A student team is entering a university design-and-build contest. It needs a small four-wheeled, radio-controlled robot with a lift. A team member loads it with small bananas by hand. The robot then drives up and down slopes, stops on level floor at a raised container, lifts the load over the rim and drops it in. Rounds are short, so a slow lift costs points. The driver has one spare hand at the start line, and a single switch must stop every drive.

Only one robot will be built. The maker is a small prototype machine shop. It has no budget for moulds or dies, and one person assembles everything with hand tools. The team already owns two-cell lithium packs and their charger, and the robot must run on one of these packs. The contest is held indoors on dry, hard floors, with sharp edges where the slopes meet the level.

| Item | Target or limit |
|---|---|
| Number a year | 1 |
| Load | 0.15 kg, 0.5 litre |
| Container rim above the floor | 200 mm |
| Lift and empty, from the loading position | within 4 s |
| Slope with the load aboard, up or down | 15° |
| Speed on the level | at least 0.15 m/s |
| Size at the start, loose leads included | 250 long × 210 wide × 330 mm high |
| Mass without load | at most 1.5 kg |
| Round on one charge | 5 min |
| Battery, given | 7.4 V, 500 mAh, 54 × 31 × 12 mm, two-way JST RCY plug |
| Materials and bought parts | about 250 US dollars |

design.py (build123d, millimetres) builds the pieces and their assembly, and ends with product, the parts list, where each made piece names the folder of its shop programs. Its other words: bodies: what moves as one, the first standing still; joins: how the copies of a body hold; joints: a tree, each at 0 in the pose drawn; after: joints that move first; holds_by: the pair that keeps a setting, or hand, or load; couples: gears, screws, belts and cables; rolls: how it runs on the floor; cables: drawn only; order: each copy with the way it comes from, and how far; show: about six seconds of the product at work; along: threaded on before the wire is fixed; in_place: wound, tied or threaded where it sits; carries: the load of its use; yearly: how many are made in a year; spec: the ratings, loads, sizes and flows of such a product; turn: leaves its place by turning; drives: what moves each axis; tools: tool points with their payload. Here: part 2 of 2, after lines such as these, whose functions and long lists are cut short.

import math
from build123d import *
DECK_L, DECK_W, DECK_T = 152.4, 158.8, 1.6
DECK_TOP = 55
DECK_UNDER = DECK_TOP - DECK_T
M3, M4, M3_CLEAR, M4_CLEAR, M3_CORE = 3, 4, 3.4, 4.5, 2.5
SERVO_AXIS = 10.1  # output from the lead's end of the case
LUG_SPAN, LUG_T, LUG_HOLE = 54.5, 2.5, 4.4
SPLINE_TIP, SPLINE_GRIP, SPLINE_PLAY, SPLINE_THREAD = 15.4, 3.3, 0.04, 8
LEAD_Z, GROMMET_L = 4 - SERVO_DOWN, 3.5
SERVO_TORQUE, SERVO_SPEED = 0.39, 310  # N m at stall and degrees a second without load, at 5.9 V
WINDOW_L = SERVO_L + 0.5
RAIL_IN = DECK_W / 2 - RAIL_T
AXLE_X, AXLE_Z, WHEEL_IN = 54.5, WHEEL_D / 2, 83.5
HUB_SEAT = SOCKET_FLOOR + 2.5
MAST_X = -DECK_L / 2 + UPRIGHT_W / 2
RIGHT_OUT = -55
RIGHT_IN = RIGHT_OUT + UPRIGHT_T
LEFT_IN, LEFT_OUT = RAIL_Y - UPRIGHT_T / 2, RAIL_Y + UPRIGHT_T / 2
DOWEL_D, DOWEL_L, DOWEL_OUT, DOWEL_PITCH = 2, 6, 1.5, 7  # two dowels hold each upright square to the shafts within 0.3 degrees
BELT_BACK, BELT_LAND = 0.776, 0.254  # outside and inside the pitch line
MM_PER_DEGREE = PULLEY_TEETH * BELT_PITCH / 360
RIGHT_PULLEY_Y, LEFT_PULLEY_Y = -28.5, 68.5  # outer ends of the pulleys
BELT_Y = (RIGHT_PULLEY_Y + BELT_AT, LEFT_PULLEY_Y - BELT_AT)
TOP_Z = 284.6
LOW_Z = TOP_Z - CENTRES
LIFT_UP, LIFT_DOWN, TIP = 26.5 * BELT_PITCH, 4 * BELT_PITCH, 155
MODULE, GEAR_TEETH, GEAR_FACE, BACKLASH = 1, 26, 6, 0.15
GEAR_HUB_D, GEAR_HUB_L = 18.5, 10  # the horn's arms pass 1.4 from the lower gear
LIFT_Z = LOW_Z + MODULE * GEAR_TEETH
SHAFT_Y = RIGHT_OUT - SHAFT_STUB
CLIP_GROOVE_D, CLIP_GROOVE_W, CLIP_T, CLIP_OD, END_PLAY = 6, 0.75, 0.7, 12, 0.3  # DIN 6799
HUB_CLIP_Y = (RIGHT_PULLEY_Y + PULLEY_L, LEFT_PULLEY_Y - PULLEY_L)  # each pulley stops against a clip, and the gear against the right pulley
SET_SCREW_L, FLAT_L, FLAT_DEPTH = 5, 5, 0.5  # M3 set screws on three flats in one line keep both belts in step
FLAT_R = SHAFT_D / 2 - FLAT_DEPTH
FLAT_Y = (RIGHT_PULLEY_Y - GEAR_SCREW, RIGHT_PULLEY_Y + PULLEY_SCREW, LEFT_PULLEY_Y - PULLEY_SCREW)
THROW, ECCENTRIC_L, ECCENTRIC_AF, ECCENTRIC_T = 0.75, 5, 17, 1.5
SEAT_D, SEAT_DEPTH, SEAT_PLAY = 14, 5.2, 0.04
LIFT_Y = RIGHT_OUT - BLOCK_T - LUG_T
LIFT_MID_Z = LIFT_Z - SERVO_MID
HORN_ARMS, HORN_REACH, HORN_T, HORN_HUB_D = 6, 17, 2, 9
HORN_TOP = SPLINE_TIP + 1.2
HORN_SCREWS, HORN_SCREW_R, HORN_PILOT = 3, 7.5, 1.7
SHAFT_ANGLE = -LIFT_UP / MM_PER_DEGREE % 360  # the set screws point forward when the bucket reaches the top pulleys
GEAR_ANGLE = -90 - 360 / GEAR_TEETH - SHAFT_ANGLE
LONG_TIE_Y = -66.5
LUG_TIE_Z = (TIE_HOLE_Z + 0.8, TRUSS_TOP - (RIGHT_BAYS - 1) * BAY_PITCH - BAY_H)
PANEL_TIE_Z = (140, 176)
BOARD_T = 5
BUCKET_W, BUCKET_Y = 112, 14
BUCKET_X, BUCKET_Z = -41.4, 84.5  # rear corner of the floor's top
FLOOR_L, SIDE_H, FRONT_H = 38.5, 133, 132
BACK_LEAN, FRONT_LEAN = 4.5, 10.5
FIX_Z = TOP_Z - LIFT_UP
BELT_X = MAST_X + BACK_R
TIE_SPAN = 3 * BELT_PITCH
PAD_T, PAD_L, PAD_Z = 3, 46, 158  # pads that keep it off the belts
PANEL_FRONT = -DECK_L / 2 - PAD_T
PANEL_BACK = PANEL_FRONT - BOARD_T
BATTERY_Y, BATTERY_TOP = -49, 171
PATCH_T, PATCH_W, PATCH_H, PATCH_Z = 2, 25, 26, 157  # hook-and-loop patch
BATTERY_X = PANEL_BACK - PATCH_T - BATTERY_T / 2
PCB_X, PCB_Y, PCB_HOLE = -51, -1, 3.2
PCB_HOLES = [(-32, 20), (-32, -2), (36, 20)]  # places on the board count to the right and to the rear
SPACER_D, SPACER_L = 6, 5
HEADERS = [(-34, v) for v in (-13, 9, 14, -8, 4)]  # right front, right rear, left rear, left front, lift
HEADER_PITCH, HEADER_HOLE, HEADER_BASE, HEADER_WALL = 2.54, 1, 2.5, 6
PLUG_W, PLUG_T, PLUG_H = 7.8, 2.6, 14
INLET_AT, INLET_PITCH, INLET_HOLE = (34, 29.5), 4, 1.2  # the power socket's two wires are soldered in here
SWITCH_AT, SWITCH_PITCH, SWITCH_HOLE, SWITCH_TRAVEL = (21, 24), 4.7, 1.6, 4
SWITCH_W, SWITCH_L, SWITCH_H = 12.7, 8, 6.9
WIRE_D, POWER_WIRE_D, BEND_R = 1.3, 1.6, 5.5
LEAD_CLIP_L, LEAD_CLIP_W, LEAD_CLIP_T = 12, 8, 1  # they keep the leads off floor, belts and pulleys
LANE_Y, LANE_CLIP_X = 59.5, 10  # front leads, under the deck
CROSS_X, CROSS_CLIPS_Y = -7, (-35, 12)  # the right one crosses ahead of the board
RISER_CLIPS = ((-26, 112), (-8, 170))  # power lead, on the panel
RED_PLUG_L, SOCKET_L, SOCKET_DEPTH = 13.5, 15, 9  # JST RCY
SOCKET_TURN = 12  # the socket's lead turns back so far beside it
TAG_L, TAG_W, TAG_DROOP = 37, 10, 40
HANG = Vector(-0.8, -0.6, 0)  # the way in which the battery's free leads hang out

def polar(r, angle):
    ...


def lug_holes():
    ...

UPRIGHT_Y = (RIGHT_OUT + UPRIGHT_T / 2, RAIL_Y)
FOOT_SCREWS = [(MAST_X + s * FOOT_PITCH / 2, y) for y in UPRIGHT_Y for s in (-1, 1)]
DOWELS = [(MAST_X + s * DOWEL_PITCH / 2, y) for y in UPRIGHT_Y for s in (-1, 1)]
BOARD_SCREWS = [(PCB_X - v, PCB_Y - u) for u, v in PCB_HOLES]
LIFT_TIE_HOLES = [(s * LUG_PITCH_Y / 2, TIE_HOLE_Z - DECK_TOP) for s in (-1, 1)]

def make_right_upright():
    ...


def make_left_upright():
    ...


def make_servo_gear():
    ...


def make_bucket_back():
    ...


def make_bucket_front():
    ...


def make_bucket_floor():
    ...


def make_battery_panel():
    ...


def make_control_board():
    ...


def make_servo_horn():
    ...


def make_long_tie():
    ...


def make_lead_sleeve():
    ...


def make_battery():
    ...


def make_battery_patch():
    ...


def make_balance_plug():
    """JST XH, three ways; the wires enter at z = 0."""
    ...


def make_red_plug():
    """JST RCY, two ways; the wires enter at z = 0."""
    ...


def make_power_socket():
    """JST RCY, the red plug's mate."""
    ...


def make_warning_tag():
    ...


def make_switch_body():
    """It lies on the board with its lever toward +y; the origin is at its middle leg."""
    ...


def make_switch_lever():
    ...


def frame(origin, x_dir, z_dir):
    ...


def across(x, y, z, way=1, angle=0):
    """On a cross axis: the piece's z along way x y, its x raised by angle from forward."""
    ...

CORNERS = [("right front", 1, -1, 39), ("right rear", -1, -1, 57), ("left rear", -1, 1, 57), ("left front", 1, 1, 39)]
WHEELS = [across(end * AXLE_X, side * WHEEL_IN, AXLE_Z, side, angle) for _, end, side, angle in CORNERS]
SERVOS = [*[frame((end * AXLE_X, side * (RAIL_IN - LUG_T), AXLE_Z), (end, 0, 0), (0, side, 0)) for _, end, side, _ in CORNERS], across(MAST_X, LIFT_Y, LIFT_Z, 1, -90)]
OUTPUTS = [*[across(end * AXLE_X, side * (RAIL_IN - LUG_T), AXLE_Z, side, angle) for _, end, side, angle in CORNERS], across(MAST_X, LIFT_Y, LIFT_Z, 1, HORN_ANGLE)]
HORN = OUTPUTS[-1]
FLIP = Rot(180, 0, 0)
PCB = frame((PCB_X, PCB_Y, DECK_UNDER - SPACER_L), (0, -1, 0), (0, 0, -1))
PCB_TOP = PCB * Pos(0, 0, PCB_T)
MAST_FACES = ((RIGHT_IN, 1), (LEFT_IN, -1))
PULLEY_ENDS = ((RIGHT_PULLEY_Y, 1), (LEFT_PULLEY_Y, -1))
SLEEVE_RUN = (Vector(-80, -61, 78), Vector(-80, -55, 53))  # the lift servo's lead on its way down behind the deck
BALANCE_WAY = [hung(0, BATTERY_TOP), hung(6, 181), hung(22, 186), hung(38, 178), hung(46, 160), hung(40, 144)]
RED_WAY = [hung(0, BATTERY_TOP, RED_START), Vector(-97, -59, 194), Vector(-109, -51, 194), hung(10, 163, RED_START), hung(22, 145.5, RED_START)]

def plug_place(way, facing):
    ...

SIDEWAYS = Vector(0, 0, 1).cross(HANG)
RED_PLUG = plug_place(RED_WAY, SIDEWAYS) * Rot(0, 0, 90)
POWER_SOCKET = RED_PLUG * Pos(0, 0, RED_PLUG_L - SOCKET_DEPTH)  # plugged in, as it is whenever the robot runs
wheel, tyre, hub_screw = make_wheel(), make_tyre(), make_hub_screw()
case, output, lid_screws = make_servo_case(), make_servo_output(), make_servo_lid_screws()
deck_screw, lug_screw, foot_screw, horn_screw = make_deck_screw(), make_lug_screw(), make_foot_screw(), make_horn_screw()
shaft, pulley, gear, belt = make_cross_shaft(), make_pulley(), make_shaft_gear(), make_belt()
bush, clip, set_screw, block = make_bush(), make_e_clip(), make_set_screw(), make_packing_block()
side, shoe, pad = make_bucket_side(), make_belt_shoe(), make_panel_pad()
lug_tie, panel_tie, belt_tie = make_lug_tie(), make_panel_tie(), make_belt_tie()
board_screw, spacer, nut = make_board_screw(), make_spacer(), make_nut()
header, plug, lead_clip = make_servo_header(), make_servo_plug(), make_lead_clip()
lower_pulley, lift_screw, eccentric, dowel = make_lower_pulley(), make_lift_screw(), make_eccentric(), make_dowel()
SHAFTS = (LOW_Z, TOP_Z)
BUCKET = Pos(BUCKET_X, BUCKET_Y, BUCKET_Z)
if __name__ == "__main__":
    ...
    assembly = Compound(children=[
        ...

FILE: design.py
        *[place * case for place in SERVOS[:4]],  # Servo case
        *[place * lid_screws for place in SERVOS[:4]],  # Servo lid screws
        *[place * output for place in OUTPUTS[:4]],  # Servo output
        SERVOS[4] * case,  # Winch servo case-1
        SERVOS[4] * lid_screws,  # Winch servo lid screws-1
        HORN * output,  # Winch servo output-1
        *[place * Pos(x, y) * FLIP * lug_screw for place in SERVOS[:4] for x, y in lug_holes()],  # Lug screw
        *[SERVOS[4] * Pos(x, y) * FLIP * lift_screw for x, y in lug_holes()[2:]],  # Lift screw
        *[place * wheel for place in WHEELS],  # Wheel
        *[place * tyre for place in WHEELS],  # Tyre
        *[place * Pos(0, 0, HUB_SEAT) * hub_screw for place in WHEELS],  # Hub screw
        HORN * Pos(0, 0, HORN_TOP) * hub_screw,  # Hub screw-5
        across(MAST_X, RIGHT_IN, DECK_TOP, -1) * make_right_upright(),  # Right upright-1
        across(MAST_X, LEFT_OUT, DECK_TOP, -1) * make_left_upright(),  # Left upright-1
        *[Pos(x, y, DECK_UNDER) * FLIP * foot_screw for x, y in FOOT_SCREWS],  # Foot screw
        *[Pos(x, y, DECK_TOP - DOWEL_OUT) * dowel for x, y in DOWELS],  # Dowel
        *[across(MAST_X - THROW, y, TOP_Z, way) * eccentric for y, way in MAST_FACES],  # Eccentric
        *[across(MAST_X, y + way * proud, z, way) * bush for y, way in MAST_FACES for z, proud in zip(SHAFTS, (0, ECCENTRIC_T))],  # Bush
        *[across(MAST_X, SHAFT_Y, z, 1, SHAFT_ANGLE) * shaft for z in SHAFTS],  # Cross shaft
        *[across(MAST_X, y, LOW_Z, way, SHAFT_ANGLE) * lower_pulley for y, way in PULLEY_ENDS],  # Lower pulley
        *[across(MAST_X, y, TOP_Z, way, SHAFT_ANGLE) * pulley for y, way in PULLEY_ENDS],  # Pulley
        across(MAST_X, RIGHT_PULLEY_Y - GEAR_HUB_L - GEAR_FACE, LOW_Z, 1, SHAFT_ANGLE) * gear,  # Shaft gear-1
        across(MAST_X, RIGHT_PULLEY_Y, TOP_Z, -1, SHAFT_ANGLE) * gear,  # Shaft gear-2
        *[across(MAST_X, y, z, 1, SHAFT_ANGLE) * Pos(FLAT_R + SET_SCREW_L, 0, 0) * Rot(0, 90, 0) * set_screw for z in SHAFTS for y in FLAT_Y],  # Set screw
        *[Pos(MAST_X - THROW, y, TOP_Z + (SEAT_D - SEAT_PLAY) / 2 + SET_SCREW_L) * set_screw for y in UPRIGHT_Y],  # Set screw
        *[across(MAST_X, y + way * END_PLAY, z, way, 180) * clip for z in SHAFTS for y, way in ((RIGHT_OUT, -1), (LEFT_OUT, 1))],  # E-clip
        *[across(MAST_X, y, z, way, 180) * clip for z in SHAFTS for y, way in zip(HUB_CLIP_Y, (1, -1))],  # E-clip
        *[across(MAST_X, y, LOW_Z, -1) * belt for y in BELT_Y],  # Belt
        *[across(MAST_X, RIGHT_OUT, LIFT_MID_Z + s * WINDOW_L / 2, -1, 90 - 90 * s) * block for s in (-1, 1)],  # Packing block
        HORN * make_servo_horn(),  # Servo horn-1
        across(MAST_X, LIFT_Y + HORN_TOP, LIFT_Z, 1, GEAR_ANGLE) * make_servo_gear(),  # Servo gear-1
        *[HORN * Pos(*polar(HORN_SCREW_R, k * 360 / HORN_SCREWS), HORN_TOP - HORN_T) * FLIP * horn_screw for k in range(HORN_SCREWS)],  # Horn screw
        across(MAST_X, LONG_TIE_Y, 0, -1) * make_long_tie(),  # Long tie-1
        *[frame((MAST_X + x, LIFT_Y, sum(LUG_TIE_Z) / 2), (0, 1, 0), (1, 0, 0)) * lug_tie for x, _ in LIFT_TIE_HOLES],  # Lug tie
        *[BUCKET * across(0, y, 0, -1) * side for y in (BOARD_T - BUCKET_W / 2, BUCKET_W / 2)],  # Bucket side
        BUCKET * Rot(0, BACK_LEAN, 0) * frame((0, 0, 0), (0, -1, 0), (-1, 0, 0)) * make_bucket_back(),  # Bucket back-1
        BUCKET * Pos(FLOOR_L, 0, 0) * Rot(0, FRONT_LEAN, 0) * frame((0, 0, 0), (0, 1, 0), (1, 0, 0)) * make_bucket_front(),  # Bucket front-1
        BUCKET * frame((0, 0, 0), (0, 1, 0), (0, 0, -1)) * make_bucket_floor(),  # Bucket floor-1
        *[Pos(BELT_X, y, FIX_Z) * shoe for y in BELT_Y],  # Belt shoe
        *[Pos(BELT_X - BELT_BACK - BELT_LAND, y, FIX_Z + s * TIE_SPAN / 2) * Rot(turn, 0, 0) * belt_tie for s in (1, -1) for y, turn in zip(BELT_Y, (180, 0))],  # Belt tie
        frame((PANEL_BACK, 0, 0), (0, 1, 0), (1, 0, 0)) * make_battery_panel(),  # Battery panel-1
        *[frame((PANEL_FRONT, y, PAD_Z), (0, 1, 0), (1, 0, 0)) * pad for y in UPRIGHT_Y],  # Panel pad
        *[Pos(PANEL_BACK, y, z) * Rot(turn, 0, 0) * panel_tie for y, turn in zip(UPRIGHT_Y, (0, 180)) for z in PANEL_TIE_Z],  # Panel tie
        Pos(PANEL_BACK - PATCH_T / 2, BATTERY_Y, PATCH_Z) * make_battery_patch(),  # Battery patch-1
        Pos(BATTERY_X, BATTERY_Y, BATTERY_TOP) * make_battery(),  # Battery-1
        plug_place(BALANCE_WAY, SIDEWAYS) * make_balance_plug(),  # Balance plug-1
        RED_PLUG * make_red_plug(),  # Red plug-1
        POWER_SOCKET * make_power_socket(),  # Power socket-1
        plug_place(RED_WAY, SIDEWAYS) * Pos(0, 0, -0.8 * TAG_W) * make_warning_tag(),  # Warning tag-1
        PCB * make_control_board(),  # Control board-1
        *[PCB * Pos(u, v, -SPACER_L) * spacer for u, v in PCB_HOLES],  # Spacer
        *[Pos(x, y, DECK_TOP) * board_screw for x, y in BOARD_SCREWS],  # Board screw
        *[PCB_TOP * Pos(u, v) * nut for u, v in PCB_HOLES],  # Nut
        *[PCB_TOP * Pos(u, v) * header for u, v in HEADERS],  # Servo header
        *[PCB_TOP * Pos(u, v, HEADER_BASE) * plug for u, v in HEADERS],  # Servo plug
        *[Pos(LANE_CLIP_X, s * LANE_Y, DECK_UNDER) * FLIP * Rot(0, 0, 90 - 90 * s) * lead_clip for s in (-1, 1)],  # Lead clip
        *[Pos(CROSS_X, y, DECK_UNDER) * FLIP * Rot(0, 0, 90) * lead_clip for y in CROSS_CLIPS_Y],  # Lead clip
        *[frame((PANEL_BACK, y, z), (0, 0, 1), (-1, 0, 0)) * lead_clip for y, z in RISER_CLIPS],  # Lead clip
        frame((SLEEVE_RUN[0] + SLEEVE_RUN[1]) / 2, (1, 0, 0), SLEEVE_RUN[1] - SLEEVE_RUN[0]) * make_lead_sleeve(),  # Lead sleeve-1
        PCB_TOP * Pos(*SWITCH_AT) * make_switch_body(),  # Switch body-1
        PCB_TOP * Pos(*SWITCH_AT) * make_switch_lever(),  # Switch lever-1
    ])


# ---------------------------------------------------------------- wiring

def wire(corners, colour, d=WIRE_D):
    """A wire along straight runs between corners, each corner rounded."""
    runs = [b - a for a, b in zip(corners, corners[1:])]
    ways = [run.normalized() for run in runs]
    through = [(corners[0], ways[0])]
    for k, corner in enumerate(corners[1:-1]):
        room = min(runs[k].length / (2.05 if k else 1.05), runs[k + 1].length / (2.05 if k < len(runs) - 2 else 1.05))
        reach = min(room, max(8, 2 * BEND_R * math.tan(math.radians(ways[k].get_angle(ways[k + 1])) / 2)))
        through += [(corner - ways[k] * reach, ways[k]), (corner + ways[k + 1] * reach, ways[k + 1])]
    through.append((corners[-1], ways[-1]))
    return {"d": d, "finish": colour + " plastic", "through": [["frame", [round(v, 2) for v in p], [round(v, 3) for v in w]] for p, w in through]}


def ribbon(way, colours, d=WIRE_D, pitch=None):
    """Wires side by side; way lists (corner, direction in which they lie beside each other). They spread to the pitch of their plug."""
    spacing = [d] * (len(way) - 2) + [pitch or d] * 2
    return [wire([Vector(p) + Vector(beside).normalized() * apart * (k - (len(colours) - 1) / 2) for (p, beside), apart in zip(way, spacing)], colour, d) for k, colour in enumerate(colours)]


X, Y, Z = Vector(1, 0, 0), Vector(0, 1, 0), Vector(0, 0, 1)
LEAD_X, LEAD_Y = AXLE_X + SERVO_AXIS + GROMMET_L, RAIL_IN - LUG_T + LEAD_Z
PLUG_Y, PLUG_Z = PCB_Y - HEADERS[0][0], PCB_TOP.position.Z - HEADER_BASE - PLUG_H
CLIPPED = LEAD_CLIP_T + POWER_WIRE_D / 2


def lane_z(layer):
    """The leads come in under the row of plugs, one below another."""
    return PLUG_Z - 4.6 - 1.5 * layer


def servo_lead(way, k, layer):
    """It turns up into the plug on header k; signal, supply and ground lie in the order of the pins."""
    x = PCB_X - HEADERS[k][1]
    return ribbon([*way, ((x, PLUG_Y, lane_z(layer)), Y), ((x, PLUG_Y, PLUG_Z), Y)], ("white", "red", "black"), pitch=HEADER_PITCH)


def front_way(side, z):
    y, under = side * LANE_Y, DECK_UNDER - CLIPPED
    return [((LEAD_X, side * LEAD_Y, AXLE_Z), Z * -side), ((LEAD_X + 6, side * LEAD_Y, AXLE_Z), Y - Z * side), ((LEAD_X + 6, y, z), Y - Z * side * 0.3), ((LEAD_X - 16, y, z), Y),
            ((27, y, z), Y), ((20, y, under), Y)]


def servo_leads():
    under, lift_y, lift_z = DECK_UNDER - CLIPPED, LIFT_Y + LEAD_Z, LIFT_Z - SERVO_AXIS - GROMMET_L
    right_front = [*front_way(-1, 48), ((CROSS_X, -LANE_Y, under), X + Y), ((CROSS_X, 24, under), X), ((CROSS_X - 5, PLUG_Y - 3, 42), X + Y), ((-27, PLUG_Y, 38), Y), ((-29, PLUG_Y, lane_z(0)), Y)]
    left_front = [*front_way(1, 45.3), ((-2, LANE_Y, under), Y), ((-9, 50, 44), Y - X), ((-12, PLUG_Y + 2, 38), Y - X * 0.5), ((-24, PLUG_Y, 35), Y), ((-26, PLUG_Y, lane_z(1)), Y)]
    left_rear = [((-LEAD_X, LEAD_Y, AXLE_Z), -Z), ((-78, LEAD_Y, AXLE_Z), -Z), ((-78, PLUG_Y, lane_z(0) + 0.5), Y - Z)]
    right_rear = [((-LEAD_X, -LEAD_Y, AXLE_Z), Z), ((-75, -LEAD_Y, AXLE_Z), Z - X), ((-75, -10, 28), -X), ((-75, PLUG_Y, lane_z(1)), Y - X)]
    lift = [((MAST_X, lift_y, lift_z), -X), ((MAST_X, lift_y, lift_z - 12), -X / 2 - Y), ((-76, -82, lift_z - 9), -X - Y), ((-81, -72, 84), -X), *[(p, -X) for p in SLEEVE_RUN],
            ((-81, -52, 28), -X), ((-80, -10, lane_z(2)), -X), ((-80, PLUG_Y, lane_z(2)), Y - X)]
    return [w for k, (way, layer) in enumerate(((right_front, 0), (right_rear, 1), (left_rear, 0), (left_front, 1), (lift, 2))) for w in servo_lead(way, k, layer)]


def power_lead():
    """From the socket behind the battery, in a loop of spare length over the panel, and down to the board."""
    x, (low, high) = PANEL_BACK - CLIPPED, RISER_CLIPS
    inlet = (PCB * Pos(*INLET_AT)).position
    start, out, turned, back = [(POWER_SOCKET * Pos(aside, 0, along)).position for aside, along in ((0, SOCKET_L), (0, SOCKET_L + 6), (-SOCKET_TURN, SOCKET_L + 6), (-SOCKET_TURN, -8))]
    edgeways = SIDEWAYS.cross((out - start).normalized())
    return ribbon([(start, SIDEWAYS), (out, SIDEWAYS / 3 + edgeways), (turned, edgeways), (back, SIDEWAYS + edgeways / 2), ((-108, -45, 128), X - Y / 3), ((-96, 22, 160), X + Y), ((-91, 24, 203), X + Y), ((-89, 8, 203), X - Y),
                   ((x, high[0], high[1] + 10), -Y), ((x, high[0], high[1] - 14), -Y), ((x, low[0], low[1] + 14), -Y), ((x, low[0], low[1] - 14), -Y), ((x, inlet.Y, 70), -Y),
                   (inlet + Z * 10, -Y), (inlet, -Y)], ("red", "black"), POWER_WIRE_D, INLET_PITCH)


def battery_leads():
    return [*ribbon([(p, beside) for p, beside in zip(BALANCE_WAY, (SIDEWAYS, SIDEWAYS + Z, SIDEWAYS + Z, SIDEWAYS, SIDEWAYS - HANG, -HANG))], ("red", "white", "black")),
            *ribbon([(p, SIDEWAYS if k > 2 else HANG) for k, p in enumerate(RED_WAY)], ("red", "black"), POWER_WIRE_D)]


# ---------------------------------------------------------------- product

def copies(name, *numbers):
    return [f"{name}-{n}" for n in numbers]


def put(names, way, travel):
    return {"put": names if isinstance(names, list) else [names], "from": list(way), "travel": travel}


def servo_unit(n):
    return [f"Servo case-{n}", f"Servo output-{n}", f"Servo lid screws-{n}"]


def rail_steps(name, side, servos):
    return {"group": name.lower(), "steps": [
        {"put": [name + "-1"]},
        *[put(servo_unit(n), (0, -side, 0), 20) for n in servos],
        put(copies("Lug screw", *[4 * n - k for n in servos for k in range(4)]), (0, -side, 0), 16)]}


def pulleys(n):
    return copies("Lower pulley" if n == 1 else "Pulley", 1, 2)


def set_screws(n):
    return copies("Set screw", 3 * n - 2, 3 * n - 1, 3 * n)


def shaft_steps(name, n):
    return {"group": name, "steps": [
        {"put": [f"Cross shaft-{n}"]},
        put(copies("E-clip", 2 * n + 3, 2 * n + 4), (1, 0, 0), 15),
        put(pulleys(n)[0], (0, -1, 0), 55),
        put(pulleys(n)[1], (0, 1, 0), 40),
        put(f"Shaft gear-{n}", (0, -1, 0), 35),
        put(set_screws(n), (across(0, 0, 0, 1, SHAFT_ANGLE) * Pos(1, 0, 0)).position, 10)]}


def upright_steps(name, n, way):
    return [{"put": [name + "-1"]},
            put(copies("Dowel", 2 * n - 1, 2 * n), (0, 0, -1), 8),
            put([f"Bush-{2 * n - 1}", f"Eccentric-{n}"], (0, way, 0), 10),
            put(f"Bush-{2 * n}", (0, way, 0), 10)]


def made(folder, material, finish):
    return {"folder": folder, "material": material, "finish": finish}


def bought(name, material, finish, grams, **more):
    return {"bought": name, "material": material, "finish": finish, "grams": grams, **more}


ALUMINIUM, STEEL, ACETAL = "aluminium 6061-T6", "mild steel S235", "acetal (POM)"
FOAM_BOARD = "foam"  # stiff paper-faced polystyrene foam board
SERVO = "hobby servo standard 40 g, turns on and on, 0.4 N m, 6 V 1 A"
WINCH = "hobby sail winch servo standard 40 g, 3 turns with position control, 0.4 N m, 6 V 1 A"
PACK = "lithium polymer battery 2S 7.4 V 500 mAh 20C, with JST RCY lead and JST XH balance lead"
SWITCH = "slide switch SPDT, right angle, 12.7 x 6.9, 4 mm travel, 6 A"
SPLINE_THREADS = [{"male": False, "d": M3, "pitch": 0.5, "from": [0, 0, SPLINE_TIP], "to": [0, 0, SPLINE_TIP - SPLINE_THREAD]}]
RAISED = LIFT_UP / MM_PER_DEGREE  # the lift servo's angle where the tip begins
PAYLOAD = 0.15  # kg of bananas

product = {
    "name": "Four-wheel contest robot with a belt-lifted bucket",
    "yearly": 1,
    "pieces": {
        "Deck": made("deck", ALUMINIUM, "aluminium"),
        "Right rail": made("right_rail", ALUMINIUM, "aluminium"),
        "Left rail": made("left_rail", ALUMINIUM, "aluminium"),
        "Claw plate": made("claw_plate", ALUMINIUM, "aluminium"),
        "Prong plate": made("prong_plate", STEEL, "zinc steel"),
        "Right upright": made("right_upright", ALUMINIUM, "aluminium"),
        "Left upright": made("left_upright", ALUMINIUM, "aluminium"),
        "Cross shaft": made("cross_shaft", ALUMINIUM, "aluminium"),
        "Eccentric": made("eccentric", ALUMINIUM, "aluminium"),
        "Wheel": made("wheel", "resin", "white plastic"),
        "Pulley": made("pulley", "PA12", "black plastic"),
        "Lower pulley": made("lower_pulley", "PA12", "black plastic"),
        "Belt shoe": made("belt_shoe", "PA12", "white plastic"),
        "Shaft gear": made("shaft_gear", ACETAL, "white plastic"),
        "Servo gear": made("servo_gear", ACETAL, "white plastic"),
        "Packing block": made("packing_block", "ABS", "white plastic"),
        "Bucket side": made("bucket_side", FOAM_BOARD, "white plastic"),
        "Bucket back": made("bucket_back", FOAM_BOARD, "white plastic"),
        "Bucket front": made("bucket_front", FOAM_BOARD, "white plastic"),
        "Bucket floor": made("bucket_floor", FOAM_BOARD, "white plastic"),
        "Battery panel": made("battery_panel", FOAM_BOARD, "white plastic"),
        "Panel pad": made("panel_pad", FOAM_BOARD, "white plastic"),
        "Control board": made("control_board", "FR4", "green plastic"),
        "Masking tape": bought("masking tape, torn to length", "paper", "#e3d6bd plastic", 0.3),
        "Tape scrap": bought("white paper tape, torn to length", "paper", "#f1ede4 plastic", 0.03),
        "Loop strip": bought("self-adhesive hook-and-loop tape 25 wide, both halves, 68 long", "fabric", "#26221f felt", 1.5),
        "Battery patch": bought("self-adhesive hook-and-loop tape 25 wide, thin, 26 long", "fabric", "#26221f felt", 0.4),
        "Servo case": bought(SERVO, "pa6, glass-filled", "black plastic", 40.4),
        "Servo lid screws": bought(SERVO, "steel", "zinc steel", 0.4),
        "Servo output": bought(SERVO, "brass", "brass", 1.2, threads=SPLINE_THREADS),
        "Winch servo case": bought(WINCH, "pa6, glass-filled", "black plastic", 40.4),
        "Winch servo lid screws": bought(WINCH, "steel", "zinc steel", 0.4),
        "Winch servo output": bought(WINCH, "brass", "brass", 1.2, threads=SPLINE_THREADS),
        "Servo horn": bought("servo horn, six arms, 25-tooth spline", "pa6", "black plastic", 1.5),
        # A tyre is drawn as it sits, stretched over its rim; its rib and six keys carry the torque
        "Tyre": bought("solid rubber tyre 67 x 8 for a 60 mm servo wheel rim", "rubber", "black rubber", 7),
        "Belt": bought("timing belt XL, 6.35 wide, endless, 508 long, 100 teeth", "rubber", "black rubber", 6.7, flexible=True),
        "Bush": bought("flanged plain bush 8 x 10 x 5.5, flange 15, plastic", "filled pa6 with solid lubricant", "dark grey plastic", 0.37),
        "Long tie": bought("cable tie 3.6 x 300, nylon, 180 N", "pa66", "natural white nylon", 1, flexible=True),
        "Lug tie": bought("cable tie 2.5 x 100, nylon, 80 N", "pa66", "natural white nylon", 0.2, flexible=True),
        "Panel tie": bought("cable tie 2.5 x 100, nylon, 80 N", "pa66", "natural white nylon", 0.2, flexible=True),
        "Belt tie": bought("cable tie 2.5 x 100, nylon, 80 N", "pa66", "natural white nylon", 0.2, flexible=True),
        "Battery": bought(PACK, "lithium polymer in shrink sleeve", "#f2d21f plastic", 35),
        "Balance plug": bought(PACK, "pa66", "white plastic", 0.3),
        "Red plug": bought(PACK, "pa66", "#d23a1e plastic", 0.3),
        "Warning tag": bought(PACK, "pvc", "#e0cc1a plastic", 0.1),
        "Power socket": bought("battery socket JST RCY, 2 ways, with lead of 0.5 mm2", "pa66", "#d23a1e plastic", 0.5),
        "Servo header": bought("keyed pin header 1x3, 2.54 mm pitch, 3 A", "pa66", "black plastic", 0.4),
        "Servo plug": bought("servo plug, 3 ways, 2.54 mm pitch, keyed, 3 A", "pa66", "black plastic", 0.4),
        "Switch body": bought(SWITCH, "zinc steel", "zinc steel", 1.5),
        "Switch lever": bought(SWITCH, "pom", "black plastic", 0.3),
        "Spacer": bought("round spacer M3 x 5, bore 3.2, outside 6, nylon", "pa6", "natural white nylon", 0.12),
        "Lead sleeve": bought("heat-shrink sleeve 4.8, 10 long", "polyolefin", "black plastic", 0.06),
        "Lead clip": bought("self-adhesive clip for flat leads, 12 x 8, nylon", "pa66", "natural white nylon", 0.17),
        # Screws that go into metal have a nylon locking patch on their threads
        "Deck screw": {"bought": "ISO7045 M4x8"},
        "Lug screw": {"bought": "ISO7045 M4x14"},  # their tips stand 2 out of the rails, and 2 short of the wheels
        "Lift screw": {"bought": "ISO7045 M4x12"},
        "Foot screw": {"bought": "ISO7045 M3x10"},
        "Board screw": {"bought": "ISO7045 M3x14"},
        "Set screw": {"bought": "ISO4026 M3x5"},
        "Dowel": {"bought": "ISO2338 2x6"},
        "Hub screw": {"bought": "ISO4762 M3x8"},
        "Horn screw": {"bought": "TAPPING 2.2x6.5"},
        "Nut": {"bought": "ISO10511 M3"},
        "E-clip": {"bought": "DIN6799 6", "finish": "zinc steel"},
    },
    "bodies": {
        "frame": [],
        **{f"{name} wheel": [f"Wheel-{n}", f"Tyre-{n}", f"Hub screw-{n}", f"Servo output-{n}"] for n, (name, *_) in enumerate(CORNERS, 1)},
        "servo gear": ["Winch servo output-1", "Servo horn-1", "Servo gear-1", "Hub screw-5", *copies("Horn screw", 1, 2, 3)],
        "lower shaft": ["Cross shaft-1", "Shaft gear-1", *pulleys(1), *set_screws(1), *copies("E-clip", 1, 2, 5, 6)],
        "top shaft": ["Cross shaft-2", "Shaft gear-2", *pulleys(2), *set_screws(2), *copies("E-clip", 3, 4, 7, 8)],
        "bucket": ["Bucket back-1", "Bucket front-1", "Bucket floor-1", *copies("Bucket side", 1, 2), *copies("Belt shoe", 1, 2), *copies("Belt tie", 1, 2, 3, 4)],
        "switch lever": ["Switch lever-1"],
    },
    "joins": [
        ["Masking tape-1", "Deck-1", "glue"], ["Loop strip-1", "Masking tape-1", "glue"], ["Tape scrap-1", "Servo case-4", "glue"],
        *[[f"Bush-{n}", seat, "press"] for n, seat in enumerate(("Right upright-1", "Eccentric-1", "Left upright-1", "Eccentric-2"), 1)],
        *[[f"Dowel-{n}", "Right upright-1" if n < 3 else "Left upright-1", "press"] for n in (1, 2, 3, 4)],
        *[[f"Bucket side-{n}", f"Bucket {panel}-1", "glue"] for n in (1, 2) for panel in ("back", "front", "floor")],
        *[[f"Belt shoe-{n}", "Bucket back-1", "glue"] for n in (1, 2)],
        *[[f"Belt tie-{n + k}", f"Belt shoe-{n}", "tie"] for n in (1, 2) for k in (0, 2)],
        *[[f"Packing block-{n}", "Right upright-1", "glue"] for n in (1, 2)],
        ["Long tie-1", "Winch servo case-1", "tie"], ["Long tie-1", "Deck-1", "tie"],
        # The lug ties also pass through the eyes of the servo's upper lug and draw it onto its block
        *[[f"Lug tie-{n}", "Right upright-1", "tie"] for n in (1, 2)],
        *[[f"Panel pad-{n}", "Battery panel-1", "glue"] for n in (1, 2)],
        *[[f"Panel tie-{n}", held, "tie"] for n in (1, 2, 3, 4) for held in ("Battery panel-1", "Right upright-1" if n < 3 else "Left upright-1")],
        *[[f"Lead clip-{n}", "Deck-1" if n < 5 else "Battery panel-1", "glue"] for n in range(1, 7)],
        ["Battery patch-1", "Battery panel-1", "glue"], ["Battery-1", "Battery patch-1", "glue"],
        *[[part, "Control board-1", "solder"] for part in (*copies("Servo header", 1, 2, 3, 4, 5), "Switch body-1")],
        # The plugs hold by their sprung contacts and come off by hand
        *[[f"Servo plug-{n}", f"Servo header-{n}", "press"] for n in (1, 2, 3, 4, 5)], ["Power socket-1", "Red plug-1", "press"],
    ],

    "joints": [
        *[{"name": f"{name} wheel", "type": "hinge", "on": "frame", "moves": f"{name} wheel", "at": [end * AXLE_X, side * DECK_W / 2, AXLE_Z], "axis": [0, 1, 0]} for name, end, side, _ in CORNERS],
        # The winch servo knows its angle over three turns and holds it; the controller's pulses span these 2.3 turns and no more. The last TIP degrees tip the bucket
        {"name": "lift servo", "type": "hinge", "on": "frame", "moves": "servo gear", "at": [MAST_X, RIGHT_IN, LIFT_Z], "axis": [0, 1, 0], "range": [-LIFT_DOWN / MM_PER_DEGREE, RAISED + TIP]},
        {"name": "lower shaft", "type": "hinge", "on": "frame", "moves": "lower shaft", "at": [MAST_X, 0, LOW_Z], "axis": [0, -1, 0]},
        {"name": "top shaft", "type": "hinge", "on": "frame", "moves": "top shaft", "at": [MAST_X, 0, TOP_Z], "axis": [0, -1, 0]},
        # The belts raise the bucket until its shoes reach the top pulleys, then carry it round them, one degree for each of the servo; two ties clamp each saddle to its belt.
        {"name": "bucket", "type": "turn-slide", "on": "frame", "moves": "bucket", "at": [MAST_X, BUCKET_Y, FIX_Z], "axis": [0, 0, 1], "about": [0, -1, 0],
         "range": {"slide": [-LIFT_DOWN, LIFT_UP], "turn": [0, TIP]}, "after": {"lift servo": RAISED}, "holds_by": ["Belt shoe-1", "Belt-1"]},
        {"name": "main switch", "type": "slide", "on": "frame", "moves": "switch lever", "at": list((PCB_TOP * Pos(*SWITCH_AT) * Pos(0, SWITCH_L, SWITCH_H / 2)).position), "axis": [0, 1, 0], "range": [0, SWITCH_TRAVEL]},
    ],
    "couples": [
        {"follows": "lower shaft", "drive": "lift servo", "ratio": 1, "between": ["Shaft gear-1", "Servo gear-1"]},
        *[{"follows": "top shaft", "drive": "lower shaft", "ratio": 1, "between": [f"Pulley-{n}", f"Lower pulley-{n}"], "belt": f"Belt-{n}"} for n in (1, 2)],
        *[{"follows": "bucket.slide", "drive": "lower shaft", "ratio": MM_PER_DEGREE, "between": [f"Belt tie-{n + k}", f"Lower pulley-{n}"], "belt": f"Belt-{n}"} for n in (1, 2) for k in (0, 2)],
    ],
    "rolls": {"along": [1, 0, 0], "wheels": [[f"{name} wheel", f"Tyre-{n}"] for n, (name, *_) in enumerate(CORNERS, 1)]},
    "drives": [
        *[{"joint": f"{name} wheel", "by": [f"Servo case-{n}", f"Servo output-{n}"], "rated": round(SERVO_TORQUE / 3, 2), "peak": SERVO_TORQUE, "speed": SERVO_SPEED} for n, (name, *_) in enumerate(CORNERS, 1)],
        # It lifts and tips: the loaded bucket asks 0.03 N m on the straight and up to 0.12 N m for half a second over the top, and the bushes 0.05 N m under the belts' tension.
        # Without power that drag alone holds the loaded bucket on the straight, and the empty one anywhere
        {"joint": "lift servo", "by": ["Winch servo case-1", "Winch servo output-1"], "rated": round(SERVO_TORQUE / 3, 2), "peak": SERVO_TORQUE, "speed": SERVO_SPEED},
    ],
    "carries": [{"on": ["Bucket floor-1"], "newtons": round(PAYLOAD * 9.81, 1)}],
    "tools": [{"on": "Bucket floor-1", "at": [BUCKET_X + 25, BUCKET_Y, BUCKET_Z + 50], "payload_kg": PAYLOAD}],
    # 7.4 V: two-cell pack (10 A) > its red plug and the power socket (3 A lasting) > red and black lead > fuse (5 A) > main switch (6 A) > converter and controller.
    # It carries 2.2 A with the tyres slipping and the lift stalled, and 4.5 A for an instant if all five servos start at once.
    # 5.9 V, 5 A: step-down converter on the control board, which shuts off under 6.5 V to save the cells > five servo headers (3 A each). 5 V and 3.3 V, 50 mA: controller module > radio module.
    # Each servo (1 A at stall) holds its own driver and has one lead of ground, supply and signal: right front to header 1 (A4), right rear to 2 (A1),
    # left rear to 3 (A0), left front to 4 (A3), lift to 5 (A2). The lift servo also holds its own position sensor. No brakes or fans.
    # The controller ramps the wheels' speed over 0.5 s; if the radio is lost it stops them and keeps the lift where it is. The main switch is the stop and cuts all five.
    # The pack's balance plug is for the charger, and hangs free
    "cables": [*servo_leads(), *power_lead(), *battery_leads()],
    "order": [
        {"put": ["Deck-1"]},
        put(copies("Board screw", 1, 2, 3), (0, 0, 1), 16),
        put(copies("Spacer", 1, 2, 3), (0, 0, -1), 15),
        {"group": "board", "steps": [{"put": ["Control board-1"]}, put(copies("Servo header", 1, 2, 3, 4, 5), (0, 0, -1), 8), put(["Switch body-1", "Switch lever-1"], (0, 0, -1), 8)]},
        put("@board", (0, 0, -1), 12),
        put(copies("Nut", 1, 2, 3), (0, 0, -1), 10),
        {"group": "mast", "steps": [
            *upright_steps("Right upright", 1, 1),
            put(copies("Packing block", 1, 2), (0, -1, 0), 10),
            put(["Winch servo case-1", "Winch servo output-1", "Winch servo lid screws-1"], (0, -1, 0), 20),
            put(copies("Lift screw", 1, 2), (0, -1, 0), 16),
            {"put": copies("Lug tie", 1, 2), "in_place": "tied"},
            {"group": "horn", "steps": [{"put": ["Servo gear-1"]}, put("Servo horn-1", (0, -1, 0), 10), put(copies("Horn screw", 1, 2, 3), (0, -1, 0), 12)]},
            put("@horn", (0, 1, 0), 12),
            put("Hub screw-5", (0, 1, 0), 20),
            # The belts are looped over the pulleys while the shafts are still free; shafts and belts then go in as one, slack, with the eccentrics turned down.
            # To change a belt, clips and set screws are undone and the shafts slide out; the mast stays on the deck
            {"group": "belt drive", "steps": [
                shaft_steps("lower shaft", 1), {"put": ["@lower shaft"]},
                shaft_steps("top shaft", 2), put("@top shaft", (0, 1, 0), 15),
                {"put": copies("Belt", 1, 2), "in_place": "wound"}]},
            put("@belt drive", (0, 1, 0), 15),
            {"group": "left upright", "steps": upright_steps("Left upright", 2, -1)},
            put("@left upright", (0, 1, 0), 15),
            put(copies("E-clip", 1, 2, 3, 4), (1, 0, 0), 15)]},
        put("@mast", (0, 0, 1), 20),
        put(copies("Foot screw", 1, 2, 3, 4), (0, 0, -1), 15),
        put(copies("Set screw", 7, 8), (0, 0, 1), 10),  # once each belt is tensioned
        {"put": ["Long tie-1"], "in_place": "tied"},
        put(copies("Lead clip", 1, 2, 3, 4), (0, 0, -1), 8),
        put("Prong plate-1", (0, 0, -1), 10), put(copies("Deck screw", 10, 11), (0, 0, 1), 12),
        rail_steps("Right rail", -1, (1, 2)), put("@right rail", (0, 0, -1), 20), put(copies("Deck screw", 1, 2, 3), (0, 0, 1), 12),
        rail_steps("Left rail", 1, (3, 4)), put("@left rail", (0, 0, -1), 20), put(copies("Deck screw", 4, 5, 6, 7), (0, 0, 1), 12),
        put("Claw plate-1", (0, 0, -1), 45), put(copies("Deck screw", 8, 9), (0, 0, 1), 12),
        *[step for n, (name, _, side, _) in enumerate(CORNERS, 1) for step in (
            {"group": f"{name} wheel", "steps": [{"put": [f"Wheel-{n}"]}, put(f"Tyre-{n}", (0, -side, 0), 15)]},
            put(f"@{name} wheel", (0, side, 0), 12), put(f"Hub screw-{n}", (0, side, 0), 18))],
        put("Masking tape-1", (0, 0, 1), 8), put("Loop strip-1", (0, 0, 1), 8), put("Tape scrap-1", (0, -1, 0), 8),
        {"group": "panel", "steps": [{"put": ["Battery panel-1"]}, put(copies("Panel pad", 1, 2), (1, 0, 0), 8), put(copies("Lead clip", 5, 6), (-1, 0, 0), 8)]},
        put("@panel", (-1, 0, 0), 15),
        {"put": copies("Panel tie", 1, 2, 3, 4), "in_place": "tied"},
        {"group": "bucket", "steps": [
            {"put": ["Bucket back-1"]},
            put(copies("Bucket side", 1, 2), (1, 0, 0), 15),
            put("Bucket front-1", (1, 0, 0), 15),
            put("Bucket floor-1", (0, 0, -1), 10),
            put(copies("Belt shoe", 1, 2), (-1, 0, 0), 10)]},
        put("@bucket", (1, 0, 0), 30),
        {"put": copies("Belt tie", 1, 2, 3, 4), "in_place": "tied"},  # in the gaps that the top pulleys' short teeth have left as the belts ran down, so the bucket hangs level
        put("Battery patch-1", (-1, 0, 0), 8),
        put(["Battery-1", "Balance plug-1", "Red plug-1", "Warning tag-1"], (-1, 0, 0), 15),
        put("Lead sleeve-1", (-1, 0, 0), 8),
        put(copies("Servo plug", 1, 2, 3, 4, 5), (0, 0, -1), 15),  # each comes on the lead of its servo
        put("Power socket-1", (RED_WAY[-1] - RED_WAY[-2]).normalized(), 12),
    ],
    "show": [
        {"move": {"roll": -250, "lift servo": RAISED}, "seconds": 2.3},
        {"move": {"bucket.turn": TIP}, "seconds": 0.9},
        {"move": {"bucket.turn": 0}, "seconds": 0.9},
        {"move": {"lift servo": 0, "roll": 0}, "seconds": 2.3},
    ],
    "spec": {"grams": 1000, "volts": 7.4, "size": [None, 180, 305],
             "work": [{"drive": "lift servo", "by": "motor", "out": "bucket.slide", "travel": round(LIFT_UP + LIFT_DOWN), "newtons": round(PAYLOAD * 9.81, 1), "rated": 1000 * SERVO_TORQUE}],
             "loads": [{"joint": joint, "newton_metres": SERVO_TORQUE} for joint in ("lower shaft", "top shaft", "right front wheel")]},
}
